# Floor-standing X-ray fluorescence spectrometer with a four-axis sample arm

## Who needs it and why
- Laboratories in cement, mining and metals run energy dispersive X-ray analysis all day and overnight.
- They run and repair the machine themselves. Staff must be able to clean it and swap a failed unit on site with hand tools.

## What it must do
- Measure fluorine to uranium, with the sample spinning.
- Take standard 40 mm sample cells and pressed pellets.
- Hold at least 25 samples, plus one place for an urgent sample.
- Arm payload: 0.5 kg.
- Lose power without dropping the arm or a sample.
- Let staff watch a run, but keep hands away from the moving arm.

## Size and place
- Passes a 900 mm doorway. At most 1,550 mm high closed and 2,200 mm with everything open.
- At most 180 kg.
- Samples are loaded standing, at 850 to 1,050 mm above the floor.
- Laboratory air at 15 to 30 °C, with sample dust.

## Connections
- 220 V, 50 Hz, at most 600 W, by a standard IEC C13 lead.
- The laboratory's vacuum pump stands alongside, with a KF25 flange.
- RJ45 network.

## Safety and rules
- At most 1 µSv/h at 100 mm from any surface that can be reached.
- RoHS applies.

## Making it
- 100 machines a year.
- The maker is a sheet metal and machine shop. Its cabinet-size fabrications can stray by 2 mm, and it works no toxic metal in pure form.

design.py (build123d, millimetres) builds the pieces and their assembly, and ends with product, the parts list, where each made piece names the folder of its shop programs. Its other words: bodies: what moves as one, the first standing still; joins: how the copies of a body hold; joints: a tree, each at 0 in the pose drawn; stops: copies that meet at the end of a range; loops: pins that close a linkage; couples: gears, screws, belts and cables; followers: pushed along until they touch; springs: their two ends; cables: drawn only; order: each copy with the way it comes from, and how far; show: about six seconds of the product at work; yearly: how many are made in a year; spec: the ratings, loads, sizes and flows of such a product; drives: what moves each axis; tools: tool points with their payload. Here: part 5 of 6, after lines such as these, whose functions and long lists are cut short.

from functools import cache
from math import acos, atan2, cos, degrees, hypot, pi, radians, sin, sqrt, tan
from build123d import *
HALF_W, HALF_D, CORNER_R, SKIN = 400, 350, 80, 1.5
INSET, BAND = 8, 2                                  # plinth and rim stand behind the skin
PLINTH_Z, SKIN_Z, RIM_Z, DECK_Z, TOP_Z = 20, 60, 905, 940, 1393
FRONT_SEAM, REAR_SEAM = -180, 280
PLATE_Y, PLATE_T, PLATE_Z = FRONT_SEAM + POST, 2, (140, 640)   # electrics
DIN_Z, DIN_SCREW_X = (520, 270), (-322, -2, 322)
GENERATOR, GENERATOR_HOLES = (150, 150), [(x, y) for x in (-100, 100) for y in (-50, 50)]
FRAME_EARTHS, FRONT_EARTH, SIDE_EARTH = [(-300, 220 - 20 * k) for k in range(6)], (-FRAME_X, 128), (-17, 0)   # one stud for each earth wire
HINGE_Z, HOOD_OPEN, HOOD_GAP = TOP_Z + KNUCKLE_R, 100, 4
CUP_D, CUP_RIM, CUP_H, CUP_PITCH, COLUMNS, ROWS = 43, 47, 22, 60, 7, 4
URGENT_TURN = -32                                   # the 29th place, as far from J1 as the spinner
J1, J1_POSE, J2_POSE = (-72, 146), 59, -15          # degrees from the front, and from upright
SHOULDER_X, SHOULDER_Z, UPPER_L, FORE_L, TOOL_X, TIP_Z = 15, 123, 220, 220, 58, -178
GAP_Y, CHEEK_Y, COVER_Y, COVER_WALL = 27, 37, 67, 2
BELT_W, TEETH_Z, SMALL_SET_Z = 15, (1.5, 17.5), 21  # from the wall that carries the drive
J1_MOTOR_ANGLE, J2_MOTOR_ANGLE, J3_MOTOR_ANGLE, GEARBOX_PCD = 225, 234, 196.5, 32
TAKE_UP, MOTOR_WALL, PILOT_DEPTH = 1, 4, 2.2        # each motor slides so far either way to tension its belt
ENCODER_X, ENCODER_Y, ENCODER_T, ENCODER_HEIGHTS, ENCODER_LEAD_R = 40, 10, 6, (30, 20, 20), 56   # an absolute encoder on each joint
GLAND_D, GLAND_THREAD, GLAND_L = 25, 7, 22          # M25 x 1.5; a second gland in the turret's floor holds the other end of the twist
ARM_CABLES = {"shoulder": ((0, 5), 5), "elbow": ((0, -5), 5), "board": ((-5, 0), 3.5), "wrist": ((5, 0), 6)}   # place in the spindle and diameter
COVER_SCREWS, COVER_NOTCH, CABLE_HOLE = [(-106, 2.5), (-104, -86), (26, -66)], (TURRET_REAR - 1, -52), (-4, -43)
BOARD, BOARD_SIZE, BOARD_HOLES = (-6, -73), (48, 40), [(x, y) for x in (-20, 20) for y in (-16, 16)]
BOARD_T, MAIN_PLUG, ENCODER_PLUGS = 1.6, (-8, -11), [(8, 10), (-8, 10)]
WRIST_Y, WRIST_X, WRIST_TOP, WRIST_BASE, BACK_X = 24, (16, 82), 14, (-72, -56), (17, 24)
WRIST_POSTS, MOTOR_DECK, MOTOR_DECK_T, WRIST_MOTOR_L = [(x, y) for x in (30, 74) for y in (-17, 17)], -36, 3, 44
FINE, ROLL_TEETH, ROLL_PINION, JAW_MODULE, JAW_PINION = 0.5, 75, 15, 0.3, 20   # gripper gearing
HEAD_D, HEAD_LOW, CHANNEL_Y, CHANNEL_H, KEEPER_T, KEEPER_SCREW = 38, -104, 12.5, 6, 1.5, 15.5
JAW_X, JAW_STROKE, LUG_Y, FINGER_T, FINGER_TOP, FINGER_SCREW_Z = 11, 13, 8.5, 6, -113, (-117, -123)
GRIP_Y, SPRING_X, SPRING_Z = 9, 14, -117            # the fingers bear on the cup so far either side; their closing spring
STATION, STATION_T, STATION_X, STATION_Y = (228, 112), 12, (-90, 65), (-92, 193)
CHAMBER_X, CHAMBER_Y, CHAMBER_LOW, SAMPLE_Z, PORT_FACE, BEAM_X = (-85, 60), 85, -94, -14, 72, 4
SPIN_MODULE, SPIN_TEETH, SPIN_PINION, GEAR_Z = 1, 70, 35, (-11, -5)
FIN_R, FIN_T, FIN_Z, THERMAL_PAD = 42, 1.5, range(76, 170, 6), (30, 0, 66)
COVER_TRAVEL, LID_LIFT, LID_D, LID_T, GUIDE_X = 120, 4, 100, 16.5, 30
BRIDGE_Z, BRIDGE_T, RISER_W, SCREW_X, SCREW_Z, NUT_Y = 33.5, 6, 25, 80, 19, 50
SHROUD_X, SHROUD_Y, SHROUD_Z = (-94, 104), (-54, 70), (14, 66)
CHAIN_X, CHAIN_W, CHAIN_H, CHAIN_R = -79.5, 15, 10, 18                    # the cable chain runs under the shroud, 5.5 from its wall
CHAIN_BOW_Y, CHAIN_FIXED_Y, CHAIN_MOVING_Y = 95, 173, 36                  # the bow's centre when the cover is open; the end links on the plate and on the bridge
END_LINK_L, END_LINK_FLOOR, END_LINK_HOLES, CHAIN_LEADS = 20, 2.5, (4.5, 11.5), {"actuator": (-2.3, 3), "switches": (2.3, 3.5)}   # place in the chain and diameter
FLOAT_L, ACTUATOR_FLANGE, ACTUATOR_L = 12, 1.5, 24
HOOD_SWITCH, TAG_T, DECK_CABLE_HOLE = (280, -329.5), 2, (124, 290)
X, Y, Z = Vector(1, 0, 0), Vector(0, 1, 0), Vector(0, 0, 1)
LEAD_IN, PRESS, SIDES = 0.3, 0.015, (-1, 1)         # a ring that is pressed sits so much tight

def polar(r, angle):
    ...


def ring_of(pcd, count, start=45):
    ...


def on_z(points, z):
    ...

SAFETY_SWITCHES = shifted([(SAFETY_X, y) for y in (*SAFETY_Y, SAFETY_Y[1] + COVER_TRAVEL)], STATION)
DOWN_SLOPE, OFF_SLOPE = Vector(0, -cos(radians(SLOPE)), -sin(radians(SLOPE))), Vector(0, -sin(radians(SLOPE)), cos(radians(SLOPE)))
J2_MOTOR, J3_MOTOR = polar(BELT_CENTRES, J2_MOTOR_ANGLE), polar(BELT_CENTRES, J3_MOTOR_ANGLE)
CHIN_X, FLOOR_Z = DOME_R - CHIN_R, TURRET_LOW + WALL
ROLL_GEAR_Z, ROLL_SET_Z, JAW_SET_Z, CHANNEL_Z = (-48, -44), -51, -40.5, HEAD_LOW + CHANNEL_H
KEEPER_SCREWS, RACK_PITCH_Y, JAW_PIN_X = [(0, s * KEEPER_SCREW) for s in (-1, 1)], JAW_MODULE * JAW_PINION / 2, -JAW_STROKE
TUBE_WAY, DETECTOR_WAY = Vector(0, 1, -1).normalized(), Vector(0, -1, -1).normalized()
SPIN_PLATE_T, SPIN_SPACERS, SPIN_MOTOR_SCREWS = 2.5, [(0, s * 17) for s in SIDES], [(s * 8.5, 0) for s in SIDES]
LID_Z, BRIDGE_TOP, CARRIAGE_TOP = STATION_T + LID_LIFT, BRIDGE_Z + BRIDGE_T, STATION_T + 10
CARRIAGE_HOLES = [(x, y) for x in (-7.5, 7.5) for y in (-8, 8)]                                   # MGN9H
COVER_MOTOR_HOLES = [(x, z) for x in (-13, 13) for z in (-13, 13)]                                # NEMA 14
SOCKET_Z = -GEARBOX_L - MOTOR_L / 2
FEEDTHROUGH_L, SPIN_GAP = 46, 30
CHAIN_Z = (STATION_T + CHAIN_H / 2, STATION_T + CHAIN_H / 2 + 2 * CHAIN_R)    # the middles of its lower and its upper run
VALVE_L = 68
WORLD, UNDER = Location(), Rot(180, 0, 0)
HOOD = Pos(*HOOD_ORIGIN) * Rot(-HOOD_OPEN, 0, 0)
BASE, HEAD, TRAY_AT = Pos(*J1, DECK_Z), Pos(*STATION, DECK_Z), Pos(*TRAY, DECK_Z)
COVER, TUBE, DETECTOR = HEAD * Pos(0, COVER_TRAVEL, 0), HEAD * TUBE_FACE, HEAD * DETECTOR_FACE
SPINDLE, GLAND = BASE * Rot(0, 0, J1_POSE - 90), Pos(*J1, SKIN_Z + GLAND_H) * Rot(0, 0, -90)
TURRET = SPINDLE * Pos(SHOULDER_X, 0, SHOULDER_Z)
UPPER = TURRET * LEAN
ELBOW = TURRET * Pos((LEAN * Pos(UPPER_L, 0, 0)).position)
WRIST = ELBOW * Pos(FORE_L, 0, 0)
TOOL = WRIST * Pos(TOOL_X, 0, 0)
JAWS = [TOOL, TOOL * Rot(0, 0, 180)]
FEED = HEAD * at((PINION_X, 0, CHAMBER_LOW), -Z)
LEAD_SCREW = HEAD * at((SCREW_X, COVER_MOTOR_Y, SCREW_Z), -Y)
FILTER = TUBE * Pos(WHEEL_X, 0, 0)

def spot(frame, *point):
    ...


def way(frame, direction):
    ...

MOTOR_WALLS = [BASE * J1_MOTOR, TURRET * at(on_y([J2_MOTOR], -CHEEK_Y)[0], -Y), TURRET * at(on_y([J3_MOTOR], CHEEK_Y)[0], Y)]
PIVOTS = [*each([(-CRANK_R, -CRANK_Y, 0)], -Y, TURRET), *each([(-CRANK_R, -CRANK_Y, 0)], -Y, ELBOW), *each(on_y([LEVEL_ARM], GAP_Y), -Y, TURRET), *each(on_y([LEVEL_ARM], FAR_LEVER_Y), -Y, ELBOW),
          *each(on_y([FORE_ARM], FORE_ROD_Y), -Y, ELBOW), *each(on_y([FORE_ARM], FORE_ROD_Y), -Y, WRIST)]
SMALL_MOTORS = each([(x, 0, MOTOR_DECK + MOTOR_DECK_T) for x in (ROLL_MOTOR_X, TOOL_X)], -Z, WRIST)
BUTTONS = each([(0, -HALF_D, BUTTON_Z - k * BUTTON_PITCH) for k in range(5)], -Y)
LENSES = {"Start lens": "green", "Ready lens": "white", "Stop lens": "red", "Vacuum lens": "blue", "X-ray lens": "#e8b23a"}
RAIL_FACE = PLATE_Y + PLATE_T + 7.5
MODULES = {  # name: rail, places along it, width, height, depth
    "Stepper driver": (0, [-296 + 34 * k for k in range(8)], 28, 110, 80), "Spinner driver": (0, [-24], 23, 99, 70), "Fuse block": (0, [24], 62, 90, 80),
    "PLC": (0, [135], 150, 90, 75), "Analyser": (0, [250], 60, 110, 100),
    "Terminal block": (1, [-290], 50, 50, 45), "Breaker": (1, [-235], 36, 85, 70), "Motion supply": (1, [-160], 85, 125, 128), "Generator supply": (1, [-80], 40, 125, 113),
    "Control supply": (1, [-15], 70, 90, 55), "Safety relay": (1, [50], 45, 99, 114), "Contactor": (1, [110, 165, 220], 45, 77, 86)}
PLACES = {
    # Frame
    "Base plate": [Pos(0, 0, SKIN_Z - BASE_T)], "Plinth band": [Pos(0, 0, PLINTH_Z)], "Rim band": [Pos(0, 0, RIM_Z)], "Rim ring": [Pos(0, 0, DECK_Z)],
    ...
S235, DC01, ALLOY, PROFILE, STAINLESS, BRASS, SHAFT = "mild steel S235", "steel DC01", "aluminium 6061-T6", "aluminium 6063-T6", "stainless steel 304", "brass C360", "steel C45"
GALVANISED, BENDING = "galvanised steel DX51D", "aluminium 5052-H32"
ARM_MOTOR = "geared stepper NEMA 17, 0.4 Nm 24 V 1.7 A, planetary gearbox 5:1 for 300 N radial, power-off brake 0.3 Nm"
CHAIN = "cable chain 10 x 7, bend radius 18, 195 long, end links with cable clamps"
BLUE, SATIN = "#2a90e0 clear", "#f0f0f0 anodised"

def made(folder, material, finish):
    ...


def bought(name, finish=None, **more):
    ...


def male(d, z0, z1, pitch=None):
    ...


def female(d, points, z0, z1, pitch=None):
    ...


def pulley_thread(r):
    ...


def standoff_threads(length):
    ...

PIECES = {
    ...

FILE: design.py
    # Belt drives
    "Lift motor": bought(ARM_MOTOR, "black paint", grams=680, threads=[*female(3, ring_of(GEARBOX_PCD, 4), 0, -8)]),
    "Lift motor shaft": bought(ARM_MOTOR, "steel"),
    "Gearbox screw": bought("ISO7380 M3x10"),
    "Small pulley": bought("timing pulley GT 3 mm, 16 teeth, 16 wide, bore 8", "aluminium", grams=10, threads=[{"male": False, "d": 4, "pitch": 0.7, "from": [9, 0, SMALL_SET_Z], "to": [4, 0, SMALL_SET_Z]}]),
    "Small pulley screw": bought("ISO4026 M4x5"),
    "Belt": bought("timing belt GT 3 mm, 318 x 15", "black rubber", grams=12, material="rubber"),
    "Large pulley": bought("timing pulley GT 3 mm, 64 teeth, 16 wide, bore 20 with keyway", "aluminium", grams=105, threads=[pulley_thread(13)]),
    "Key": bought("parallel key DIN 6885 A 6x6x14", "steel"),
    "Pulley spacer": bought("spacer ring 20 x 23 x 3", "steel"),
    "Large pulley screw": bought("ISO4026 M4x8"),
    "Lift encoder": bought("absolute on-axis encoder, 17 bit, RS-485, 5 V 40 mA", "black plastic", grams=10),
    "Encoder magnet": bought("encoder magnet in an aluminium carrier, spigot 8", "aluminium", grams=2),
    "Lift standoff": bought("hexagon standoff M3 x 20, male and female", "brass", threads=standoff_threads(ENCODER_HEIGHTS[1])),
    "Encoder screw": bought("ISO10642 M3x12"),
    # Turret
    "Turret floor": made("turret_floor", ALLOY, "aluminium"),
    "Turret front": made("turret_front", ALLOY, "aluminium"),
    "Near cheek": made("near_cheek", ALLOY, "aluminium"),
    "Far cheek": made("far_cheek", ALLOY, "aluminium"),
    "Near cover": made("near_cover", "PA12", "black paint"),
    "Far cover": made("far_cover", "PA12", "black paint"),
    "Tail cover": made("tail_cover", BENDING, "black anodised"),
    "Spindle screw": bought("ISO4762 M4x12"),
    "Tail screw": bought("ISO7380 M3x8"),
    "Cheek screw": bought("ISO10642 M3x16"),
    "Cheek dowel": bought("ISO2338 4x12"),
    "Cover screw": bought("ISO4762 M3x12"),
    "Shoulder bearing inner": bought("BEARING 6804"),
    "Shoulder bearing outer": bought("BEARING 6804"),
    "Junction board": made("junction_board", "FR4", "green plastic"),
    "Board spacer": bought("nylon spacer 2.7 x 5 x 4", "white plastic"),
    "Board screw": bought("ISO4762 M2.5x12"),
    # Links
    "Upper arm": made("upper_arm", ALLOY, "black anodised"),
    "Shoulder hub": made("shoulder_hub", SHAFT, "blackened steel"),
    "Hub screw": bought("ISO7380 M3x10"),
    "Crank shaft": made("crank_shaft", SHAFT, "blackened steel"),
    "Crank": made("crank", ALLOY, "black anodised"),
    "Crank pin": bought("ISO2338 4x22"),
    "Link bearing inner": bought("flanged ball bearing F6801-2Z 12x21x5", "steel", grams=2.4),
    "Link bearing outer": bought("flanged ball bearing F6801-2Z 12x21x5", "steel", grams=4.5),
    "Forearm": made("forearm", ALLOY, SATIN),
    "Elbow shaft": made("elbow_shaft", SHAFT, "blackened steel"),
    "Near lever": made("near_lever", ALLOY, "black anodised"),
    "Far lever": made("far_lever", ALLOY, "black anodised"),
    "Elbow spacer": made("elbow_spacer", "aluminium 7075-T6", "aluminium"),
    "Elbow sleeve": made("elbow_sleeve", "aluminium 7075-T6", "aluminium"),
    "Elbow shim": bought("shim ring 12 x 15 x 1", "steel"),
    "Lever spacer": bought("spacer ring 12 x 15 x 5.4", "steel"),
    "Lever washer": bought("heavy washer DIN 7349 M4", "stainless steel"),
    "Lever screw": bought("ISO7380 M4x10"),
    "Push rod": made("push_rod", ALLOY, SATIN),
    "Level rod": made("level_rod", ALLOY, SATIN),
    "Fore rod": made("fore_rod", ALLOY, "black anodised"),
    "Pivot shim": bought("spacer ring 5 x 7.5 x 2", "steel"),
    "Pivot screw": bought("shoulder screw 5x6 M4", "stainless steel", threads=[male(4, -11, -6)]),
    "Rod bearing inner": bought("flanged ball bearing F695-2Z 5x13x4", "steel", grams=1.0),
    "Rod bearing outer": bought("flanged ball bearing F695-2Z 5x13x4", "steel", grams=1.8),
    "Cable clip": bought("self-adhesive clip for a 6 mm cable", "white plastic"),
    "Plug clip": bought("self-adhesive clip for 10 mm", "white plastic"),
    "Wrist plug": bought("keyed push-pull cable plug and socket 12 mm, 14 ways, 2 A", "black plastic", grams=14),
    # Wrist and gripper
    "Wrist fork": made("wrist_fork", ALLOY, SATIN),
    "Wrist base": made("wrist_base", ALLOY, SATIN),
    "Wrist cover": made("wrist_cover", "PA12", "#dededc paint"),
    "Wrist motor plate": made("wrist_motor_plate", ALLOY, "aluminium"),
    "Wrist bearing inner": bought("flanged ball bearing F688-2Z 8x16x5", "steel", grams=1.4),
    "Wrist bearing outer": bought("flanged ball bearing F688-2Z 8x16x5", "steel", grams=2.6),
    "Wrist sleeve": made("wrist_sleeve", BRASS, "brass"),
    "Roll sleeve": made("roll_sleeve", "aluminium 7075-T6", "aluminium"),
    "Wrist pin": bought("shoulder screw ISO 7379 8x40 M6", "stainless steel", threads=[male(6, -51, -40)]),
    "Fork bush": bought("flanged steel bush 8 x 10 x 8", "steel"),
    "Wrist washer": bought("shim ring DIN 988 6 x 12 x 1", "steel"),
    "Wrist nut": bought("ISO7040 M6"),
    "Fork screw": bought("ISO4762 M3x25"),
    "Fork dowel": bought("ISO2338 3x10"),
    "Wrist cover screw": bought("ISO7380 M3x10"),
    "Wrist post": bought("spacer 2.7 x 5 x 20", "aluminium"),
    "Post screw": bought("ISO4762 M2.5x30"),
    "Wrist motor": bought("stepper motor NEMA 8 with absolute encoder, 0.04 Nm 24 V 0.6 A", "black paint", grams=75, threads=[*female(2, ring_of(16 * sqrt(2), 4), 0, -3)]),
    "Wrist motor shaft": bought("stepper motor NEMA 8 with absolute encoder, 0.04 Nm 24 V 0.6 A", "steel"),
    "Wrist motor screw": bought("ISO4762 M2x5"),
    "Wrist socket": bought("potted 14-way socket with three plug leads, self-adhesive", "black plastic", grams=4),
    "Roll pinion": bought("spur pinion module 0.5, 15 teeth, press bore 4", "brass"),
    "Roll sensor": bought("Hall switch 24 V, potted", "black plastic", grams=1),
    "Home magnet": bought("MAGNET 4x2"),
    "Roll bearing inner": bought("flanged ball bearing F6801-2Z 12x21x5", "steel", grams=2.4),
    "Roll bearing outer": bought("flanged ball bearing F6801-2Z 12x21x5", "steel", grams=4.5),
    "Gripper head": made("gripper_head", ALLOY, "aluminium"),
    "Roll gear": made("roll_gear", BRASS, "brass"),
    "Jaw shaft": made("jaw_shaft", BRASS, "brass"),
    "Roll gear screw": bought("ISO4026 M3x4"),
    "Jaw shaft screw": bought("ISO4026 M2x3"),
    "Jaw rack": made("jaw_rack", "stainless steel 303", "stainless steel"),
    "Finger": made("finger", ALLOY, "#66686c anodised"),
    "Jaw pin": bought("ISO2338 2x6"),
    "Finger screw": bought("ISO4762 M2.5x12"),
    "Spring pin": bought("slotted spring pin ISO 8752 1.5 x 12", "blackened steel"),
    "Jaw spring": made("jaw_spring", STAINLESS, "stainless steel"),
    "Keeper": made("keeper", "phosphor bronze", "bronze"),
    "Keeper screw": bought("ISO4762 M2.5x8"),
    # Measuring head
    "Chamber": made("chamber", ALLOY, "aluminium"),
    "Station plate": made("station_plate", S235, "nickel steel"),
    "Chamber screw": bought("ISO4762 M5x16"),
    "Chamber dowel": bought("ISO2338 4x12"),
    "Station screw": bought("ISO4762 M5x12"),
    "Chamber seal": bought("ORING 117x3"),
    "Lid seal": bought("ORING 80x3.5"),
    "Filter seal": bought("ORING 69x2.5"),
    "Port seal": bought("ORING 20x1.5"),
    "Stem seal": bought("ORING 13x1.5"),
    "Spinner": made("spinner", "stainless steel 303", "stainless steel"),
    "Spinner pinion": made("spinner_pinion", BRASS, "brass"),
    "Spinner bearing inner": bought("ball bearing 6810 C3 50x65x7, vacuum grease", "steel", grams=18.2),
    "Spinner bearing outer": bought("ball bearing 6810 C3 50x65x7, vacuum grease", "steel", grams=33.8),
    "Feedthrough": bought("magnetic fluid rotary feedthrough, 6 mm shaft, O-ring flange", "stainless steel", grams=170, threads=[*female(3, SPIN_SPACERS, FEEDTHROUGH_L, FEEDTHROUGH_L - 6)]),
    "Feedthrough shaft": bought("magnetic fluid rotary feedthrough, 6 mm shaft, O-ring flange", "stainless steel", grams=33),
    "Feedthrough screw": bought("ISO4762 M4x14"),
    "Coupling": bought("shaft coupling 6 to 4", "aluminium", threads=[{"male": False, "d": 3, "pitch": 0.5, "from": [7, 0, z], "to": [r, 0, z]} for r, z in ((3, 5), (2, 15.5))]),
    "Coupling screw": bought("ISO4026 M3x4"),
    "Spinner motor plate": made("spinner_motor_plate", ALLOY, "aluminium"),
    "Spinner spacer": bought("spacer 3.2 x 6 x 30", "aluminium"),
    "Spinner plate screw": bought("ISO4762 M3x40"),
    "Spinner motor": bought("DC gearmotor 25 mm, 24 V 0.4 A, 120 rpm 0.2 Nm, with index encoder", "steel", grams=95, threads=[*female(3, SPIN_MOTOR_SCREWS, 0, -5)]),
    "Spinner motor shaft": bought("DC gearmotor 25 mm, 24 V 0.4 A, 120 rpm 0.2 Nm, with index encoder", "steel"),
    "Spinner motor screw": bought("ISO7380 M3x6"),
    "Tube plate": made("tube_plate", BRASS, "brass"),
    "Tube plate screw": bought("ISO4762 M5x20"),
    "Collimator": made("collimator", BRASS, "brass"),
    "Filter wheel": made("filter_wheel", ALLOY, "aluminium"),
    "Filter wheel screw": bought("ISO4026 M3x4"),
    "Filter foil": bought("X-ray filter foil 13 mm", "copper"),
    "Shutter": bought("tungsten disc 14 x 1.5", "dark grey metal"),
    "Filter motor": bought("vacuum-tight stepper motor NEMA 8 with O-ring flange and index, 0.04 Nm 24 V 0.6 A", "stainless steel", grams=85),
    "Filter motor shaft": bought("vacuum-tight stepper motor NEMA 8 with O-ring flange and index, 0.04 Nm 24 V 0.6 A", "steel"),
    "Filter motor screw": bought("ISO4762 M3x8"),
    "X-ray tube": bought("end-window X-ray tube 50 kV 50 W, shielded, finned for forced air, O-ring flange", "brass", grams=2400,
                         threads=[{"male": False, "d": 4, "pitch": 0.7, "from": list(THERMAL_PAD), "to": [THERMAL_PAD[0] - 7, *THERMAL_PAD[1:]]}]),
    "Thermal switch": bought("bimetal thermal switch, opens at 55 C, 24 V, M4 stud, with plug lead", "aluminium", grams=6, threads=[male(4, -6, 0)]),
    "Tube screw": bought("ISO4762 M5x16"),
    "Detector": bought("silicon drift detector, 1 um carbon window, Peltier cooled, 5 W, stainless steel snout and O-ring flange", "stainless steel", grams=450),
    "Guard net": bought("carbon fibre guard net 12 mm", "black plastic"),
    "Detector screw": bought("ISO4762 M5x16"),
    "Left lead": bought("lead sheet 3 mm, cut to size, left", "dark grey metal", grams=449),
    "Left cladding": made("left_cladding", DC01, "zinc steel"),
    "Right lead": bought("lead sheet 3 mm, cut to size, right", "dark grey metal", grams=425),
    "Right cladding": made("right_cladding", DC01, "zinc steel"),
    "Front lead": bought("lead sheet 3 mm, cut to size and folded, front", "dark grey metal", grams=546),
    "Front cladding": made("front_cladding", DC01, "zinc steel"),
    "Rear lead": bought("lead sheet 3 mm, cut to size and folded, rear", "dark grey metal", grams=338),
    "Rear cladding": made("rear_cladding", DC01, "zinc steel"),
    "Bottom lead": bought("lead sheet 3 mm, cut to size, bottom", "dark grey metal", grams=143),
    "Bottom cladding": made("bottom_cladding", DC01, "zinc steel"),
    "Shield screw": bought("ISO7380 M4x12"),
    "Valve block": bought("stainless steel vacuum valve block with pump and vent valves, swivel stem M12, 24 V 8 W", "stainless steel", grams=620, threads=[male(12, -10, 0), *female(5, [(0, 0)], VALVE_L, VALVE_L - 6)]),
    "Vent restrictor": bought("air restrictor 0.5 mm with sintered filter and sealing ring, M5", "brass", grams=4, threads=[male(5, -4, 0)]),
    "Gauge": bought("Pirani vacuum gauge with stainless steel cell, 24 V 1 W", "stainless steel", grams=90, threads=[male(12, -10, 0)]),
    # Sliding cover
    "Guide rail": bought("linear guide MGN9H, rail 160", "steel", grams=60),
    "Carriage": bought("linear guide MGN9H, rail 160", "steel", grams=26, threads=[*female(3, CARRIAGE_HOLES, 10, 7)]),
    "Rail screw": bought("ISO4762 M3x8"),
    "Stop pin": bought("ISO2338 4x16"),
    "Riser": made("riser", ALLOY, "aluminium"),
    "Bridge": made("bridge", ALLOY, "aluminium"),
    "Carriage screw": bought("ISO4762 M3x20"),
    "Lid": made("lid", "free-cutting steel 11SMnPb30", "nickel steel"),
    "Lid guide": bought("ISO2338 6x20"),
    "Lid bush": bought("flanged plain bush 6 x 8 x 7", "grey plastic"),
    "Lid actuator": bought("captive linear stepper actuator 26 mm, 100 N, 24 V 0.4 A", "steel", grams=45),
    "Lid actuator rod": bought("captive linear stepper actuator 26 mm, 100 N, 24 V 0.4 A", "steel", grams=5, threads=[male(4, -6, 0)]),
    "Actuator screw": bought("shoulder screw 4x12 M3", "stainless steel", threads=[male(3, -17, -12)]),
    "Actuator spring": made("actuator_spring", "spring steel", "steel"),
    "Nut block": made("nut_block", ALLOY, "aluminium"),
    "Nut block screw": bought("ISO4762 M3x12"),
    "Lead nut": bought("lead screw stepper NEMA 14, 0.18 Nm 24 V 1 A, Tr8x2 lead screw with 5 mm journal and flange nut", "brass", grams=13),
    "Lead nut screw": bought("ISO4762 M3x12"),
    "Cover motor": bought("lead screw stepper NEMA 14, 0.18 Nm 24 V 1 A, Tr8x2 lead screw with 5 mm journal and flange nut", "black paint", grams=170, threads=[*female(3, COVER_MOTOR_HOLES, 0, -4.5)]),
    "Lead screw": bought("lead screw stepper NEMA 14, 0.18 Nm 24 V 1 A, Tr8x2 lead screw with 5 mm journal and flange nut", "stainless steel", grams=110),
    "Cover motor block": made("cover_motor_block", ALLOY, "aluminium"),
    "Cover motor screw": bought("ISO4762 M3x16"),
    "End block": made("end_block", ALLOY, "aluminium"),
    "End bearing inner": bought("BEARING 625"),
    "End bearing outer": bought("BEARING 625"),
    "Block screw": bought("ISO4762 M4x16"),
    "Motor block screw": bought("ISO4762 M3x45"),
    "Switch magnet": bought("self-adhesive coded magnet for the safety switch", "white plastic", grams=8),
    "Lid switch": bought("plunger limit switch M10x1, 5 mm travel, two positively opening contacts, 24 V", "black plastic", grams=11, threads=[male(10, -BRIDGE_T, 0, 1)]),
    "Lid switch plunger": bought("plunger limit switch M10x1, 5 mm travel, two positively opening contacts, 24 V", "steel", grams=1),
    "Lid sensor": bought("coded magnetic safety switch M12x1, 8 mm, 24 V, two channels", "black plastic", grams=12, threads=[male(12, -BRIDGE_T, 0, 1)]),
    "Lid magnet": bought("coded magnet 12 x 5 for the M12 safety switch", "red plastic", grams=2),
    "Chain run": bought(CHAIN, "black plastic", grams=9),
    "Chain bow": bought(CHAIN, "black plastic", grams=12),
    "Chain spacer": bought("spacer 3.2 x 6 x 8.5", "aluminium"),
    "Chain run screw": bought("ISO10642 M3x8"),
    "Chain bow screw": bought("ISO10642 M3x16"),
    "Shroud": made("shroud", BENDING, "#55585f paint"),
    "Shroud post": bought("spacer 3.2 x 6 x 25", "aluminium"),
    "Shroud screw": bought("ISO7380 M3x30"),
}


def of(*names):
    """Copies by name: all of a piece, one ("Belt-2"), or those of a piece with these numbers (("Belt", 2, 3))."""
    found = []
    for name in names:
        if isinstance(name, tuple):
            found += [f"{name[0]}-{k}" for k in name[1:]]
        else:
            found += [f"{name}-{k + 1}" for k in range(len(PLACES[name]))] if name in PLACES else [name]
    return found


def span(name, first, last):
    return (name, *range(first, last + 1))


def rings(name, *numbers):
    return [(f"{name} {ring}", *numbers) if numbers else f"{name} {ring}" for ring in ("inner", "outer")]


def xyz(v):
    return [round(c, 5) for c in v]


def pivot(k):
    return ("Pivot shim", k), ("Pivot screw", k), ("Rod bearing inner", k)


BODIES = {
    "frame": of("Base plate"),
    "hood": of("Hood wrap", "Hood top", "Hood sill", "Hood side pane", "Top pane", "Front pane", "Seam rod", "Long strip", span("Middle strip", 5, 8), span("Short strip", 3, 6), "Wrap stud", "Top stud", "Hood bracket stud",
               "Hood strip nut", "Hood bracket", span("Bracket nut", 5, 8), ("Strut screw", 3, 4), ("Strut nut", 3, 4), "Moving leaf", "Hood hinge screw", "Hood hinge nut", "Handle", "Handle screw", "Pull strap", "Strap screw", "Strap nut", "Buffer", "Hood tag"),
    "left strut": ["Strut tube-1"], "left strut rod": ["Strut rod-1"], "right strut": ["Strut tube-2"], "right strut rod": ["Strut rod-2"],
    "turret": of("Turret floor", "Turret front", "Near cheek", "Far cheek", "Near cover", "Far cover", "Tail cover", "Spindle screw", "Tail screw", "Cheek screw", "Cheek dowel", "Cover screw", "J1 spindle", "J1 bearing inner", "J1 inner spacer", "J1 pulley",
                 "J1 lock nut", "Large pulley screw-1", "J1 encoder ring", "Lift motor", span("Gearbox screw", 5, 12), "Belt", "Lift encoder", "Lift standoff", span("Encoder screw", 3, 6), "Shoulder bearing outer", "Junction board", "Board spacer",
                 "Board screw", "Gland-2", *pivot(3)),
    "upper arm": of("Upper arm", "Shoulder hub", "Hub screw", "Shoulder bearing inner-1", "Large pulley-1", "Large pulley screw-2", "Encoder magnet-1", "Key-1", "Pulley spacer-1", span("Link bearing outer", 1, 4), ("Cable clip", 1, 2)),
    "crank": of("Crank", "Crank shaft", "Crank pin", "Shoulder bearing inner-2", "Large pulley-2", "Large pulley screw-3", "Encoder magnet-2", "Key-2", "Pulley spacer-2", ("Link bearing inner", 1, 2), *pivot(1)),
    "levers": of("Elbow shaft", "Near lever", "Far lever", "Elbow spacer", "Lever spacer", "Elbow sleeve", "Elbow shim", "Lever washer", "Lever screw", span("Link bearing inner", 3, 6), *pivot(4), *pivot(5)),
    "forearm": of("Forearm", "Cable clip-3", "Plug clip", "Wrist plug", ("Link bearing outer", 5, 6), "Wrist bearing outer", *pivot(2)),
    "push rod": of("Push rod", ("Rod bearing outer", 1, 2)), "level rod": of("Level rod", ("Rod bearing outer", 3, 4)), "fore rod": of("Fore rod", ("Rod bearing outer", 5, 6)),
    "wrist": of("Wrist fork", "Wrist base", "Wrist cover", "Wrist motor plate", "Wrist bearing inner", "Wrist sleeve", "Fork bush", "Wrist pin", "Wrist washer", "Wrist nut", "Fork screw", "Fork dowel", "Wrist cover screw",
                "Wrist post", "Post screw", "Wrist motor", "Wrist motor screw", "Wrist socket", "Roll sensor", "Roll bearing outer", *pivot(6)),
    "gripper": of("Gripper head", "Roll gear", "Roll gear screw", "Home magnet", "Roll bearing inner", "Roll sleeve", "Keeper", "Keeper screw"),
    "front jaw": of("Jaw rack-1", "Finger-1", "Jaw pin-1", "Spring pin-1", "Jaw spring", ("Finger screw", 1, 2)), "rear jaw": of("Jaw rack-2", "Finger-2", "Jaw pin-2", "Spring pin-2", ("Finger screw", 3, 4)),
    "jaw pinion": of("Jaw shaft", "Jaw shaft screw", "Wrist motor shaft-2"), "roll rotor": of("Roll pinion", "Wrist motor shaft-1"),
    "base rotor": of("J1 motor shaft", "Small pulley-1", "Small pulley screw-1"), "shoulder rotor": of("Lift motor shaft-1", "Small pulley-2", "Small pulley screw-2"),
    "elbow rotor": of("Lift motor shaft-2", "Small pulley-3", "Small pulley screw-3"),
    "spinner": of("Spinner", "Spinner bearing inner"), "spinner rotor": of("Spinner pinion", "Feedthrough shaft", "Coupling", "Coupling screw", "Spinner motor shaft"),
    "filter": of("Filter wheel", "Filter wheel screw", "Filter foil", "Shutter", "Filter motor shaft"),
    "cover": of("Bridge", "Carriage", "Riser", "Carriage screw", "Lid bush", "Actuator screw", "Actuator spring", "Nut block", "Nut block screw", "Lead nut", "Lead nut screw", "Shroud", "Shroud post", "Shroud screw",
                "Lid switch", "Lid sensor", "Switch magnet", "Chain bow", "Chain spacer", "Chain bow screw"),
    "cover screw": of("Lead screw", "End bearing inner"), "lid actuator": of("Lid actuator"), "lid": of("Lid", "Lid guide", "Lid magnet", "Lid actuator rod"), "plunger": of("Lid switch plunger"), "sample": ["Cup-29"],
}


def joined(how, first, second):
    """Pairs the copies one by one; a single copy pairs with all of the others."""
    a, b = of(first), of(second)
    return [[a[k * len(a) // max(len(a), len(b))], b[k * len(b) // max(len(a), len(b))], how] for k in range(max(len(a), len(b)))]


WELDS = [  # MAG on the frame; on skins, housing and hood each weld is a row of short TIG stitches
    ("Foot rail", "Base plate"), ("Low side rail", "Base plate"), ("Plinth band", "Base plate"), ("Front post", "Base plate"), ("Rear post", "Base plate"), ("Foot nut", "Foot rail"),
    ("Left top rail", "Front post-1"), ("Left top rail", "Rear post-1"), ("Right top rail", "Front post-2"), ("Right top rail", "Rear post-2"), ("Top cross rail", "Left top rail"), ("Top cross rail", "Right top rail"),
    ("Rim ring", "Left top rail"), ("Rim ring", "Right top rail"), ("Rim band", "Rim ring"), ("Portal post", "Rim ring"), ("Portal post", "Portal beam"),
    ("Skin ledge", "Front skin"), ("Left cheek", "Roof"), ("Right cheek", "Roof"), ("Strut plate", "Roof"), ("Hood top", "Hood wrap"), ("Hood sill", "Hood wrap")]
PRESSES = [
    ("Panel pin", "Base plate"), (span("Earth stud", 1, 6), "Base plate"), ("Earth stud-7", "Rear panel"), ("Earth stud-8", "Front skin"), (("Earth stud", 9, 10), "Side panel"),
    ("Deck bush", "Deck"), ("Cheek dowel", "Turret floor"), ("Fork dowel", "Wrist base"), ("Fork bush", "Wrist fork"), ("Spring pin", "Finger"),
    (span("Housing stud", 1, 6), "Left cheek"), (span("Housing stud", 7, 12), "Right cheek"), ("Roof bracket stud", "Strut plate"),
    ("Wrap stud", "Hood wrap"), ("Top stud", "Hood top"), ("Hood bracket stud", "Hood top"),
    ("Skin nut", "Front skin"), ("Deck dowel", "Deck"), ("Shoulder bearing outer-1", "Near cheek"), ("Shoulder bearing outer-2", "Far cheek"), (span("Link bearing outer", 1, 3), "Upper arm"),
    ("Link bearing outer-5", "Forearm"), ("Wrist bearing outer-1", "Forearm"), (("Rod bearing outer", 1, 2), "Push rod"), (("Rod bearing outer", 3, 4), "Level rod"), (("Rod bearing outer", 5, 6), "Fore rod"),
    ("Crank pin", "Crank"), ("Crank pin", "Crank shaft"), ("Roll bearing outer", "Wrist base"), ("Roll pinion", "Wrist motor shaft-1"), ("Jaw pin", "Jaw rack"), ("Chamber dowel", "Chamber"),
    ("Spinner bearing inner", "Spinner"), ("Spinner pinion", "Feedthrough shaft"), ("Collimator", "Chamber"), ("Stop pin", "Station plate"), ("Lid guide", "Lid"), ("Lid bush", "Bridge"),
    ("End bearing outer", "End block")]
CRIMPS = [(span("Rivet nut", 1, 4), "Front post"), (span("Rivet nut", 5, 10), "Rear post"), (span("Rivet nut", 11, 13), "Left top rail"), (span("Rivet nut", 14, 16), "Right top rail"),
          (span("Rivet nut", 17, 20), "Base plate"), (span("Rivet nut", 21, 26), "Electrical plate"), (("Rivet nut", 27, 28), "Base plate")]
GLUED = [("Top pane", "Front pane"), ("Seam rod", "Top pane"), ("Seam rod", "Front pane"),       # two-part acrylic cement, once the panes hang on their studs
         ("Buffer", "Hood sill"), ("Hood tag", "Hood sill"), ("Panel tag", "Side panel"), ("Lid magnet", "Lid"), ("End bearing inner", "Lead screw"), ("Switch magnet", "Shroud"),
         ("J1 encoder ring", "J1 spindle"), ("Encoder magnet-1", "Shoulder hub"), ("Encoder magnet-2", "Crank shaft"), ("Home magnet", "Roll gear"), ("Roll sensor", "Wrist motor plate"), ("Wrist socket", "Wrist motor plate"),
         (("Cable clip", 1, 2), "Upper arm"), ("Cable clip-3", "Forearm"), ("Plug clip", "Forearm"), ("Filter foil", "Filter wheel"), ("Shutter", "Filter wheel"),
         ("Guard net", "Detector")]                                           # the detector comes with its net on the rim of its nose
JOINS = [*[j for how, pairs in (("weld", WELDS), ("press", PRESSES), ("crimp", CRIMPS), ("glue", GLUED)) for pair in pairs for j in joined(how, *pair)],
         *[j for name, (rail, *rest) in MODULES.items() for j in joined("snap", name, ("DIN rail", rail + 1))], *joined("rests", span("Cup", 1, COLUMNS * ROWS), "Tray"),
         *joined("rests", "Spinner bearing outer", "Chamber"), *joined("magnet", "Panel magnet", "Side panel"), *joined("snap", "Wrist plug", "Plug clip")]


def joint(name, kind, on, moves, place, axis=Z, **more):
    return {"name": name, "type": kind, "on": on, "moves": moves, "at": xyz(place.position), "axis": xyz(way(place, axis)), **more}


def loop(first, second, place, axis=Z):
    return {"between": [first, second], "at": xyz(place.position), "axis": xyz(way(place, axis))}


LID_FLOAT = SHROUD_Z[1] - SKIN - BRIDGE_TOP - ACTUATOR_L
JAW_RATIO = radians(RACK_PITCH_Y)                   # mm of each jaw for a degree of its pinion
# The ranges are each axis's own. The controller also keeps the tool over the deck, and the angle between upper arm and forearm within 45 and 150 degrees;
# the 30 places ask -36 to 84 of the base, -8 to 52 of the shoulder and 11 to 46 of the elbow, from the front, from upright and from level.
JOINTS = [
    joint("base", "hinge", "frame", "turret", BASE, range=[-110 - J1_POSE, 110 - J1_POSE]),
    joint("shoulder", "hinge", "turret", "upper arm", TURRET, Y, range=[-15 - J2_POSE, 85 - J2_POSE], after={"elbow": 30}),
    joint("levers", "hinge", "upper arm", "levers", ELBOW, Y),
    joint("elbow", "hinge", "levers", "forearm", ELBOW, Y, range=[-10, 80], after={"shoulder": 60}),
    joint("wrist", "hinge", "forearm", "wrist", WRIST, Y),
    joint("roll", "hinge", "wrist", "gripper", TOOL * Pos(0, 0, WRIST_BASE[0]), range=[-90, 90]),
    joint("grip", "hinge", "gripper", "jaw pinion", TOOL * Pos(0, 0, CHANNEL_Z), -Z, range=[0, round(JAW_STROKE / JAW_RATIO, 1)]),
    *[joint(name, "slide", "gripper", name, jaw * Pos(0, LUG_Y, HEAD_LOW + CHANNEL_H / 2), X, range=[0, JAW_STROKE]) for name, jaw in zip(("front jaw", "rear jaw"), JAWS)],
    joint("crank", "hinge", "turret", "crank", TURRET, Y),
    joint("push rod", "hinge", "crank", "push rod", PIVOTS[0]), joint("level rod", "hinge", "turret", "level rod", PIVOTS[2]), joint("fore rod", "hinge", "levers", "fore rod", PIVOTS[4]),
    *[joint(name, "hinge", on, name, wall) for name, on, wall in zip(("base rotor", "shoulder rotor", "elbow rotor"), ("frame", "turret", "turret"), MOTOR_WALLS)],
    joint("roll rotor", "hinge", "wrist", "roll rotor", SMALL_MOTORS[0], -Z),
    joint("spinner", "hinge", "frame", "spinner", HEAD * Pos(0, 0, SAMPLE_Z)), joint("spinner rotor", "hinge", "frame", "spinner rotor", FEED, -Z), joint("filter", "hinge", "frame", "filter", FILTER),
    joint("cover", "slide", "frame", "cover", PLACES["Carriage"][1], -Y, range=[0, COVER_TRAVEL]), joint("cover screw", "hinge", "frame", "cover screw", LEAD_SCREW),
    joint("float", "slide", "cover", "lid actuator", PLACES["Lid actuator"][0], range=[0, LID_FLOAT], after={"cover": COVER_TRAVEL, "lid": LID_LIFT}),
    joint("lid", "slide", "lid actuator", "lid", COVER * Pos(0, 0, BRIDGE_Z), -Z, range=[0, LID_LIFT], after={"cover": COVER_TRAVEL}),
    joint("plunger", "slide", "cover", "plunger", PLACES["Lid switch"][0], -Z, range=[0, LID_LIFT]),
    joint("hood", "hinge", "frame", "hood", HOOD, X, range=[0, HOOD_OPEN], holds_by=["Strut tube-1", "Strut rod-1"]),
    *[j for side, tube in zip(("left", "right"), PLACES["Strut tube"]) for j in (joint(f"{side} strut", "hinge", "frame", f"{side} strut", tube, X), joint(f"{side} strut rod", "slide", f"{side} strut", f"{side} strut rod", tube))],
    joint("sample", "turn-slide", "spinner", "sample", BASE, range={"slide": [0, 80], "turn": [URGENT_TURN, 0]}, after={"sample.slide": 40}, loose=True),
]
LOOPS = [loop("push rod", "forearm", PIVOTS[1]), loop("level rod", "levers", PIVOTS[3]), loop("fore rod", "wrist", PIVOTS[5]),
         *[loop(f"{side} strut rod", "hood", eye, X) for side, eye in zip(("left", "right"), PLACES["Strut rod"])]]
COUPLES = [
    *[{"follows": f"{name} rotor", "drive": drive, "between": [f"Small pulley-{k}", wheel], "belt": band}
      for k, name, drive, wheel, band in ((1, "base", "base", "J1 pulley-1", "J1 belt-1"), (2, "shoulder", "shoulder", "Large pulley-1", "Belt-1"), (3, "elbow", "crank", "Large pulley-2", "Belt-2"))],
    {"follows": "roll rotor", "drive": "roll", "ratio": -ROLL_TEETH / ROLL_PINION, "between": ["Roll pinion-1", "Roll gear-1"]},
    *[{"follows": name, "drive": "grip", "ratio": JAW_RATIO, "between": [f"Jaw rack-{k}", "Jaw shaft-1"]} for k, name in ((1, "front jaw"), (2, "rear jaw"))],
    {"follows": "spinner rotor", "drive": "spinner", "ratio": -SPIN_TEETH / SPIN_PINION, "between": ["Spinner pinion-1", "Spinner-1"]},
    {"follows": "cover screw", "drive": "cover", "ratio": 180, "between": ["Lead screw-1", "Lead nut-1"], "unit": True},
]

SPRINGS = [{"copy": "Jaw spring-1", "from": ["rear jaw", xyz(spot(TOOL, -SPRING_X, 0, SPRING_Z))], "to": ["front jaw", xyz(spot(TOOL, SPRING_X, 0, SPRING_Z))]},
           *[{"copy": f"Actuator spring-{k + 1}", "from": ["lid actuator", xyz(seat.position)], "to": ["cover", xyz(head.position)]} for k, (seat, head) in enumerate(zip(PLACES["Actuator spring"], PLACES["Actuator screw"]))]]
FOLLOWERS = [{"joint": "plunger", "between": ["Lid switch plunger-1", "Lid-1"], "toward": 1}]
STOPS = [{"joint": name, "at": value, "between": list(pair)} for name, value, *pair in (
    ("hood", HOOD_OPEN, "Buffer-1", "Rim ring-1"), ("hood", 0, "Strut rod-1", "Strut tube-1"), ("cover", 0, "Carriage-2", "Stop pin-2"), ("cover", COVER_TRAVEL, "Carriage-2", "Stop pin-1"),
    ("lid", 0, "Lid-1", "Lid bush-1"), ("lid", LID_LIFT, "Lid-1", "Station plate-1"), ("float", 0, "Lid actuator-1", "Bridge-1"), ("float", LID_FLOAT, "Lid actuator-1", "Shroud-1"),
    *[(jaw, value, f"Jaw pin-{k}", "Keeper-1") for k, jaw in ((1, "front jaw"), (2, "rear jaw")) for value in (0, JAW_STROKE)])]
# The three arm motors hold 0.4 Nm, which gives 6.8 Nm through 5:1 and 4:1 at 85 %; their brakes hold 6 Nm, and slip by 7.1. A belt with 120 N in each strand stays taut to 7.3 Nm.
# Opening the jaws right up takes 11 mNm of their motor's 30 when greased, and 15 when dry (friction 0.3).
# The cover has its force when it creeps, and its speed when it runs free.
DRIVES = [{"joint": name, "by": [fixed, moving], "rated": rated, "peak": peak, "speed": speed, **more} for name, fixed, moving, rated, peak, speed, more in (
    ("base", "J1 motor-1", "J1 motor shaft-1", 6, 6.8, 90, {"brake": True}), ("shoulder", "Lift motor-1", "Lift motor shaft-1", 6, 6.8, 60, {"brake": True}),
    ("elbow", "Lift motor-2", "Lift motor shaft-2", 6, 6.8, 60, {"brake": True}), ("roll", "Wrist motor-1", "Wrist motor shaft-1", 0.14, 0.19, 180, {}),
    ("grip", "Wrist motor-2", "Wrist motor shaft-2", 0.03, 0.04, 286, {"with": "roll"}), ("spinner", "Spinner motor-1", "Spinner motor shaft-1", 0.3, 0.38, 360, {}),
    ("filter", "Filter motor-1", "Filter motor shaft-1", 0.03, 0.04, 180, {}), ("cover", "Cover motor-1", "Lead screw-1", 100, 150, 40, {}), ("lid", "Lid actuator-1", "Lid actuator rod-1", 80, 100, 3, {}))]


# ==== Order of assembly

def put(*names, travel=30, side=1, along=None, then=()):
    """Steps that bring these copies in along their own z (side -1: against it), or from along; then: the further way out."""
    steps = {}
    for name in of(*names):
        piece, _, number = name.rpartition("-")
        steps.setdefault(tuple(xyz(along or way(PLACES[piece][int(number) - 1], Z * side))), []).append(name)
    if then:
        return [{"put": some, "path": [xyz(Vector(direction) * travel), *map(xyz, then)]} for direction, some in steps.items()]
    return [{"put": some, "from": list(direction), "travel": travel} for direction, some in steps.items()]


def first(name):
    return [{"put": of(name)}]


def carry(name, *moves):
    return [{"put": of(name), "path": [xyz(m) for m in moves]}]


def build(name, *steps):
    return [{"group": name, "steps": [s for some in steps for s in some]}]


def earth(*numbers):
    return [put(("Earth stud", *numbers), side=-1), *[put((f"Earth {name}", *numbers)) for name in ("lug", "washer", "nut")]]


def rod_group(name, piece, k):
    return build(name, first(piece), put(*rings("Rod bearing", k, k + 1), side=-1, travel=10), put(("Pivot shim", k, k + 1), side=-1, travel=10))


FORWARD, LEFT, HOOD_IN, HOOD_BACK = way(TURRET, X), way(TURRET, Y), way(HOOD, -Z), way(HOOD, Y)
OUT_OF_HOOD = [HOOD_BACK * 520]
ARM_STEPS = [
    # Base joint
    first("J1 housing"), put(*rings("J1 bearing", 1), travel=105), put("J1 outer spacer", "J1 inner spacer", travel=100), put(*rings("J1 bearing", 2)), put("Arm base"), put(span("J1 housing screw", 1, 4)), put("J1 spindle", travel=155),
    build("base drive", first("J1 motor plate"), put("J1 motor", "J1 motor shaft", side=-1, travel=35), put(span("Gearbox screw", 1, 4)), put("Small pulley-1"), put("Small pulley screw-1")),
    put("@base drive", along=-Z, travel=140), put(span("J1 housing screw", 5, 8), travel=50), put("J1 pulley", travel=45), put("J1 lock nut"), put("Large pulley screw-1", "J1 encoder ring"),
    [{"put": ["J1 belt-1"], "in_place": "wound"}], put("J1 standoff", travel=40), put("J1 encoder"), put(("Encoder screw", 1, 2)),
    # Upper arm, forearm and their rods
    rod_group("push rod", "Push rod", 1), rod_group("level rod", "Level rod", 3), rod_group("fore rod", "Fore rod", 5),
    build("crank", first("Crank"), put("@push rod", along=-LEFT), put("Pivot screw-1")),
    build("forearm", first("Forearm"), put("Cable clip-3", "Plug clip", travel=45), put("Wrist plug", along=Z), put(*rings("Link bearing", 5), *rings("Wrist bearing", 1), side=-1), put("Elbow sleeve", "Wrist sleeve"),
          put(*rings("Link bearing", 6), *rings("Wrist bearing", 2), side=-1)),
    build("links", first("Upper arm"), put(("Cable clip", 1, 2), travel=55), put(*rings("Link bearing", 1, 2), side=-1), put("@crank", along=way(UPPER, Z), travel=50), put("Crank shaft", travel=50), put("Crank pin"), put("Shoulder hub"), put("Hub screw"),
          put("@forearm", along=FORWARD, travel=120), put("Elbow spacer"), put(*rings("Link bearing", 3, 4), side=-1), put("Elbow shaft", travel=60),
          put("Lever spacer", "Elbow shim"), put("Near lever"), put("Far lever", side=-1), put("Lever washer"), put("Lever screw"), put("Pivot screw-2")),
    # Turret
    put("Turret floor"), put("Spindle screw", "Cheek dowel"), put("Gland-2"), build("near cheek", first("Near cheek"), put(*rings("Shoulder bearing", 1), side=-1)), put("@near cheek", along=-LEFT), put("Turret front"), put(span("Cheek screw", 1, 5)),
    put("@links", along=LEFT, travel=40), build("far cheek", first("Far cheek"), put(*rings("Shoulder bearing", 2), side=-1)), put("@far cheek", along=LEFT), put(span("Cheek screw", 6, 10)),
    put("@level rod", along=way(UPPER, Z)), put(("Pivot screw", 3, 4)),
    put("Lift motor", "Lift motor shaft", side=-1, travel=105), put(span("Gearbox screw", 5, 12), "Pulley spacer"), put("Key"),
    put(("Small pulley", 2, 3), "Large pulley"), put(("Small pulley screw", 2, 3), ("Large pulley screw", 2, 3), "Encoder magnet"),
    [{"put": [f"Belt-{k}"], "in_place": "wound"} for k in (1, 2)], put("Lift standoff", "Board spacer"), put("Junction board", "Lift encoder"), put("Board screw", span("Encoder screw", 3, 6)),
    put("Tail cover", along=-FORWARD), put("Tail screw"), put("Near cover", along=-LEFT, travel=35), put("Far cover", along=LEFT, travel=35), put("Cover screw", travel=40),
    # Wrist and gripper
    *[build(f"{name} {k}", first(f"{piece}-{k}"), put(f"{its_pin}-{k}")) for name, piece, its_pin in (("rack", "Jaw rack", "Jaw pin"), ("finger", "Finger", "Spring pin")) for k in (1, 2)],
    build("wrist motors", first("Wrist motor plate"), put("Wrist motor", "Wrist motor shaft", side=-1), put("Wrist motor screw", "Roll sensor", "Wrist socket"), put("Roll pinion")),
    build("wrist", first("Wrist base"), put("Fork dowel"), put(*rings("Roll bearing", 1), side=-1), put("Roll sleeve"), put(*rings("Roll bearing", 2), side=-1),
          put("Gripper head", side=-1, travel=35), put("Roll gear"), put("Roll gear screw", "Home magnet"), put("Jaw shaft", side=-1, travel=70),
          put("@rack 1", "@rack 2", along=-Z), put("Keeper", side=-1), put("Keeper screw"), put("@finger 1", along=FORWARD), put("Jaw spring", side=-1), put("@finger 2", along=-FORWARD), put("Finger screw"), put("Wrist post"),
          put("@wrist motors", along=Z), put("Post screw", travel=35), put("Jaw shaft screw"), put("Wrist fork"), put("Fork screw"), put("Wrist cover", travel=75), put("Wrist cover screw")),
    put("@wrist", along=FORWARD, travel=45), put("Fork bush", side=-1), put("Wrist pin", travel=55), put("Wrist washer"), put("Wrist nut"), put("@fore rod", along=-LEFT), put(("Pivot screw", 5, 6))]
ORDER = [step for steps in (
    # Frame
    first("Base plate"), put("Foot rail", side=-1), put("Low side rail", side=-1), put("Foot nut", side=-1), put("Plinth band", side=-1, travel=45), put("Front post", "Rear post"),
    put("Left top rail", "Right top rail"), put("Top cross rail", travel=40), put("Rim ring"), put("Rim band", travel=40), put("Portal post"), put("Portal beam"), put("Panel pin"), put("Levelling foot", side=-1, travel=40),
    put(span("Rivet nut", 1, 20), ("Rivet nut", 27, 28), travel=15), put("Hood switch", side=-1, travel=70, then=[Y * -100]), put("Hood switch nut", travel=60, then=[Y * -100]),
    # Electrics
    *earth(*range(1, 7)), carry("Electrical plate", Y * 20, X * 800), put("Plate screw", span("Rivet nut", 21, 26)), put("DIN rail"), put("DIN rail screw"), put(*MODULES), carry("Generator", Z * 20, Y * 320), put("Generator screw"),
    build("gland", first("Gland bracket"), put("Gland-1"), put("Gland nut")), carry("@gland", Z * 20, Y * 300), put("Gland screw"),
    # Deck and measuring head
    carry("Deck", Z * 15, Y * -700), put("Deck screw", "Deck dowel", "Safety switch"), put("Deck bush", side=-1), put("Switch screw"),
    put("Station plate"), put("Station screw"), put("Lid seal", "Guide rail", "Carriage"),
    put("Rail screw", "Stop pin"),
    build("filter drive", first("Tube plate"), put("Stem seal-1"), put("Filter motor", "Filter motor shaft", side=-1, travel=40), put("Filter motor screw"),
          build("filter wheel", first("Filter wheel"), put("Filter foil", "Shutter")), put("@filter wheel", along=-TUBE_WAY), put("Filter wheel screw")),
    build("spinner drive", first("Spinner motor plate"), put("Spinner motor", "Spinner motor shaft", side=-1), put("Spinner motor screw")),
    build("head", first("Chamber"), put("Bottom lead", side=-1), put("Bottom cladding", side=-1), put(("Shield screw", 11, 12)),
          put("Collimator", "Filter seal"), put("@filter drive", along=TUBE_WAY), put("Tube plate screw", "Stem seal-2"), put("Feedthrough", "Feedthrough shaft", travel=100), put("Feedthrough screw"),
          put("Spinner pinion", "Chamber dowel"), put("Coupling", "Spinner spacer"), put("@spinner drive", along=-Z), put("Spinner plate screw", travel=45), put("Coupling screw"),
          *[put(f"{name} {layer}", along=out) for name, out in (("Front", DETECTOR_WAY), ("Rear", TUBE_WAY), ("Left", -X), ("Right", X)) for layer in ("lead", "cladding")], put(span("Shield screw", 1, 10)),
          put("Port seal", ("Stem seal", 3, 4)), put("Valve block", "X-ray tube"), put("Gauge", "Vent restrictor", "Thermal switch"), put("Tube screw"), build("detector", first("Detector"), put("Guard net")), put("@detector", along=DETECTOR_WAY, travel=60), put("Detector screw"), put("Chamber seal")),
    carry("@head", Z * -60, X * -150, Y * 520), put("Chamber screw"), build("spinner", first("Spinner"), put(*rings("Spinner bearing"), side=-1)), put("@spinner", along=Z, travel=40),
    build("tube fan", first("Fan bracket"), put("Fan-3"), put(span("Fan screw", 9, 12), travel=40), put(span("Fan nut", 9, 12))),
    carry("@tube fan", Z * -60, Y * 320), put("Hanger screw", travel=60, then=[Y * 250]),
    # Sliding cover
    put("Cover motor block"), put("Motor block screw", travel=50), put("Cover motor", "Lead screw", side=-1, travel=295), put("Cover motor screw", travel=18, then=[X * 3, Z * 100]),
    build("lead nut", first("Nut block"), put("Lead nut", side=-1), put("Lead nut screw")), put("@lead nut", along=-Y, travel=280),
    build("end bearing", first("End block"), put(*rings("End bearing"), side=-1)), put("@end bearing", along=-Y), put("Block screw", travel=20, then=[Y * -80, Z * -50, X * 150]),
    build("lid", first("Lid"), put("Lid guide", "Lid magnet")), build("bridge", first("Bridge"), put("Lid bush", side=-1), put("@lid", along=-Z), put("Lid actuator", "Lid actuator rod"),
          put("Lid switch", "Lid switch plunger"), put("Lid sensor", "Actuator spring"), put("Actuator screw")),
    put("Riser"), put("@bridge", along=Z), put("Carriage screw", "Nut block screw", "Chain spacer"), put("Chain run", "Chain bow", along=-X), put("Chain run screw", travel=17, then=[X * -40]), put("Chain bow screw"),
    put("Shroud post"), build("shroud", first("Shroud"), put("Switch magnet")), put("@shroud", along=Z, travel=70), put("Shroud screw", travel=40),
    # The arm, built and tried on a bench
    build("arm", *ARM_STEPS), carry("@arm", Z * 150, Y * -650), put("Base screw", travel=180, then=[Y * 300]),
    # Tray and cups
    put("Tray"), put("Tray screw"), put("Cup", travel=35),
    # Housing and hood
    build("housing", first("Roof"), put("Left cheek", along=-X), put("Right cheek", along=X), put("Housing stud", side=-1),
          *[steps for k in (1, 2) for steps in (build(f"strut plate {k}", first(f"Strut plate-{k}"), put(("Roof bracket stud", 2 * k - 1, 2 * k), side=-1)),
                                                carry(f"@strut plate {k}", OFF_SLOPE * -16, X * (180 - 120 * k), Z * -500))],
          put("Cheek pane-1", along=X), put("Cheek pane-2", along=-X),
          put(span("Middle strip", 1, 4), ("Short strip", 1, 2), travel=60, then=[Z * -500]), put("Roof bracket"), put("Housing strip nut", span("Bracket nut", 1, 4)), put("Fixed leaf", "Moving leaf", along=Z),
          put("Roof hinge screw"), put("Roof hinge nut")),
    put("@housing", along=Z, travel=480), *[put(("Housing screw", k, k + 1), travel=100, then=[X * -60 * s, Y * -600]) for k, s in ((1, -1), (3, 1))],
    put(("Housing screw", 5, 6), travel=60, then=[Y * -750]),
    build("hood", first("Hood wrap"), put("Hood top"), put("Hood sill", side=-1), put("Wrap stud", "Top stud", "Hood bracket stud", side=-1),
          put("Front pane", along=HOOD_BACK, travel=20, then=[HOOD_IN * 15, *OUT_OF_HOOD]), put("Top pane", side=-1, travel=45, then=OUT_OF_HOOD),
          *[put(name, along=X * -s, travel=28, then=[HOOD_IN * 5, X * -62 * s, *OUT_OF_HOOD]) for k, s in zip((1, 2), SIDES) for name in (f"Hood side pane-{k}", f"Short strip-{k + 2}")],
          put("Long strip", span("Middle strip", 5, 8), ("Short strip", 5, 6), travel=60, then=OUT_OF_HOOD), put("Hood strip nut", travel=60, then=OUT_OF_HOOD),
          put("Seam rod", along=HOOD_BACK, travel=30, then=[HOOD_IN * 60, *OUT_OF_HOOD]),
          *[put(f"Hood bracket-{k}", travel=9, then=[X * -9 * s, HOOD_IN * 60, X * -40 * s, *OUT_OF_HOOD]) for k, s in zip((1, 2), SIDES)],
          *[put(("Bracket nut", k, k + 1), travel=6, then=[X * -5 * s, HOOD_IN * 60, X * -40 * s, *OUT_OF_HOOD]) for k, s in zip((5, 7), SIDES)],
          put("Handle"), put("Handle screw"), put("Pull strap"), put("Strap screw"), put("Strap nut"), put("Buffer", side=-1), put("Hood tag")),
    put("@hood", along=HOOD_IN, travel=60), put("Hood hinge screw"), put("Hood hinge nut"), put("Strut tube", "Strut rod", along=-Y, travel=50), put("Strut screw", travel=25),
    put(("Strut nut", 1, 2), then=[Y * -450]), *[put(f"Strut nut-{k}", travel=9, then=[HOOD_IN * 60, X * -60 * s, HOOD_IN * 450]) for k, s in zip((3, 4), SIDES)],
    # Skins
    build("front", first("Front skin"), put("Skin ledge-1", side=-1), put("Skin ledge-2"), put("Skin nut"), *earth(8), put("Button", *LENSES, travel=50), put("Button nut", travel=45)), put("@front", along=-Y, travel=180), put("Skin washer", travel=50), put("Skin bolt", travel=50), put("Panel magnet"), put("Panel switch", travel=70), put("Panel switch nut"),
    *[steps for k, s in zip((1, 2), SIDES) for steps in (
        build(f"side {k}", first(f"Side panel-{k}"), *earth(k + 8), put(f"Cam lock-{k}"), put(f"Lock nut-{k}"), put(f"Panel tag-{k}")),
        [{"put": [f"@side {k}"], "turn": {"at": [s * (HALF_W - INSET), 0, SKIN_Z], "axis": [0, s, 0], "angle": 4}, "path": [[0, 0, 8], [s * 80, 0, 0]]}],
        put(f"Lock tongue-{k}", along=-Z, travel=120, then=[X * -70 * s, Z * -100, Y * 150, X * 20 * s, Y * 200]), put(f"Tongue screw-{k}", travel=15, then=[Z * -120, X * -50 * s, Y * 350]))],
    build("rear", first("Rear panel"), *earth(7),
          put(("Fan", 1, 2)), put(span("Fan screw", 1, 8), travel=40), put(span("Fan nut", 1, 8)), put("Mains inlet", "Data socket", "Pump port", "Key switch", travel=60), put("Inlet screw"), put("Inlet nut", "Port nut", travel=45)),
    put("@rear", along=Y, travel=80), put("Rear screw"),
) for step in steps]


# ==== Cables

BROWN, EARTH_GREEN, RED, GREY = "brown rubber", "green rubber", "red rubber", "grey rubber"


def cable(d, *legs, finish="black rubber"):
    """Each leg is (body, frame, points); the corners are rounded at five diameters where there is room."""
    stops = [(body, spot(frame, p)) for body, frame, points in legs for p in points]
    runs = [b[1] - a[1] for a, b in zip(stops, stops[1:])]
    through = [[stops[0][0], xyz(stops[0][1]), xyz(runs[0].normalized())]]
    for k, ((body, p), a, b) in enumerate(zip(stops[1:], runs, runs[1:])):
        cut = min(5 * d * tan(radians(a.get_angle(b)) / 2), a.length * (0.48 if k else 0.9), b.length * (0.48 if k < len(runs) - 2 else 0.9))
        through += [[body, xyz(p + run.normalized() * reach), xyz(run.normalized())] for run, reach in ((a, -cut), (b, cut))[cut < 0.5:]]
    return {"d": d, "finish": finish, "through": through + [[stops[-1][0], xyz(stops[-1][1]), xyz(runs[-1].normalized())]]}


def fixed(*points):
    return "frame", WORLD, points


def terminal(name, side, dx=0, k=0, rise=35, dy=0):
    """The terminal on the top (side 1) or the bottom of a module, and a point clear of it."""
    rail, along, width, height, depth = MODULES[name]
    x, y, z = along[k] + dx, RAIL_FACE + 22 + dy, DIN_Z[rail] + side * height / 2
    return [(x, y, z), (x, y, z + side * rise)]


def wire(d, start, end, *between, finish="black rubber"):
    """Squares the way from one terminal to another: across at the height of the second's clear point."""
    if not between:
        start, end = [start[0], (*start[1][:2], end[1][2])], end
    return cable(d, fixed(*start, *between, *end[::-1]), finish=finish)


def up_to(start, height, y, x):
    """From a terminal up to a height, back to y and across to x."""
    return [start[0], (*start[1][:2], height), (start[1][0], y, height), (x, y, height)]


def through_j1(name, start, lane, *legs, finish="black rubber"):
    """From a terminal down to the lower gland, up through the hollow spindle and the turret's gland, and on. It is laid straight at the middle of the base's range,
    and the turret twists it either way between the two glands."""
    (x, y), d = ARM_CABLES[name]
    low, under = spot(GLAND, x, y, 0), SKIN_Z + 40 + lane
    return cable(d, fixed(*up_to(start, 640 + lane, lane, low.X), (low.X, lane, under), (low.X, low.Y, under), low + Z * 70), ("turret", SPINDLE, [(x, y, -20)]), *legs, finish=finish)


def to_head(d, start, height, frame, end, approach, finish="black rubber"):
    p = spot(frame, approach)
    return cable(d, fixed(*up_to(start, height, p.Y, p.X)), ("frame", frame, [approach, end]), finish=finish)


def driver(k, dy=0):
    return terminal("Stepper driver", 1, k=k, dy=dy)


def plc(dx, dy=0):
    return terminal("PLC", 1, dx, dy=dy)


def to_button(k, *start):
    """Over the electrical plate and along the inside of the front skin."""
    (x, y, _), end, lane, over = start[-1], spot(BUTTONS[k], 0, 0, -42), FRONT_SEAM - 70, PLATE_Z[1] + 30
    return cable(4, fixed(*start, (x, y, over), (x, lane, over), (x, lane, end.Z), (0, lane, end.Z), end), finish=GREY)


def to_switch(k, aside, *start):
    """Up beside the measuring head, then along the underside of the deck."""
    (x, y), under = SAFETY_SWITCHES[k], DECK_Z - 25
    return cable(3.5, fixed(*start, (x, y + aside, 640), (x, y + aside, under), (x, y, under), (x, y, DECK_Z)), finish=GREY)


def bond(k, *points):
    """An earth wire from the ring terminal on its own stud."""
    x, y = FRAME_EARTHS[k]
    side = 1 if points[0][0] > x else -1
    return cable(3, fixed((x + 5 * side, y, SKIN_Z + 2), (x + 22 * side, y, SKIN_Z + 3), *points), finish=EARTH_GREEN)


def to_generator(d, x, *start, finish=GREY):
    """Back from the rails, down to the floor and into the generator's front."""
    z = start[-1][2]
    return cable(d, fixed(*start, (start[-1][0], 30, z), (x, 30, 100), (x, GENERATOR[1] - 65, 100)), finish=finish)


def to_cover(name, start, *end, finish="black rubber"):
    """A lead for chains: up through the deck's grommet and round to the fixed clamp, through the chain, and from the moving clamp round to its place. It bends only in the chain."""
    (dx, d), (low, high) = CHAIN_LEADS[name], CHAIN_Z
    x, rise = CHAIN_X + dx, (DECK_CABLE_HOLE[0] - STATION[0] - dx, DECK_CABLE_HOLE[1] - STATION[1] + 2)
    behind, bow, back = CHAIN_FIXED_Y + END_LINK_L + 14 + dx, CHAIN_BOW_Y - COVER_TRAVEL - CHAIN_R, CHAIN_MOVING_Y + END_LINK_L + 14 - dx
    return cable(d, fixed(*start), ("frame", HEAD, [(*rise, -90), (*rise, low), (rise[0], behind, low), (x, behind, low), (x, CHAIN_FIXED_Y, low)]),
                 ("cover", COVER, [(x, bow, low), (x, bow, high), (x, back, high), (end[0][0], back, high), *on_z(end, high)]), finish=finish)


SOCKET_Y = MOTOR_WALL - CHEEK_Y - SOCKET_Z
J2_SOCKET, J3_SOCKET = (J2_MOTOR[0], SOCKET_Y, J2_MOTOR[1] + 17), (J3_MOTOR[0] + 17, -SOCKET_Y, J3_MOTOR[1])
NEAR_LEAD, BOARD_FACE, LEAD_Y = polar(ENCODER_LEAD_R, J2_MOTOR_ANGLE), CHEEK_Y + 4 + BOARD_T, CHEEK_Y + ENCODER_HEIGHTS[1] + ENCODER_T / 2
SOCKET_TOP, MOTOR_PLUG_Z = MOTOR_DECK + MOTOR_DECK_T + 12, MOTOR_DECK + MOTOR_DECK_T + WRIST_MOTOR_L - 3


def from_gland(name, rise):
    """A point straight above the cable's hole in the turret's gland."""
    (x, y), d = ARM_CABLES[name]
    return x - SHOULDER_X, y, FLOOR_Z + GLAND_L + rise


def from_encoder(end=ENCODER_LEAD_R):
    """The lead from an encoder's socket, along its belt drive."""
    return [(r, 0, ENCODER_T / 2) for r in (ENCODER_X - 1, end)]


def on_board(plug):
    return [(BOARD[0] + plug[0], y, BOARD[1] + plug[1]) for y in (LEAD_Y, BOARD_FACE)]


def through_cheek(dx, dz):
    return [(CABLE_HOLE[0] + dx, y, CABLE_HOLE[1] + dz) for y in (12, LEAD_Y)]
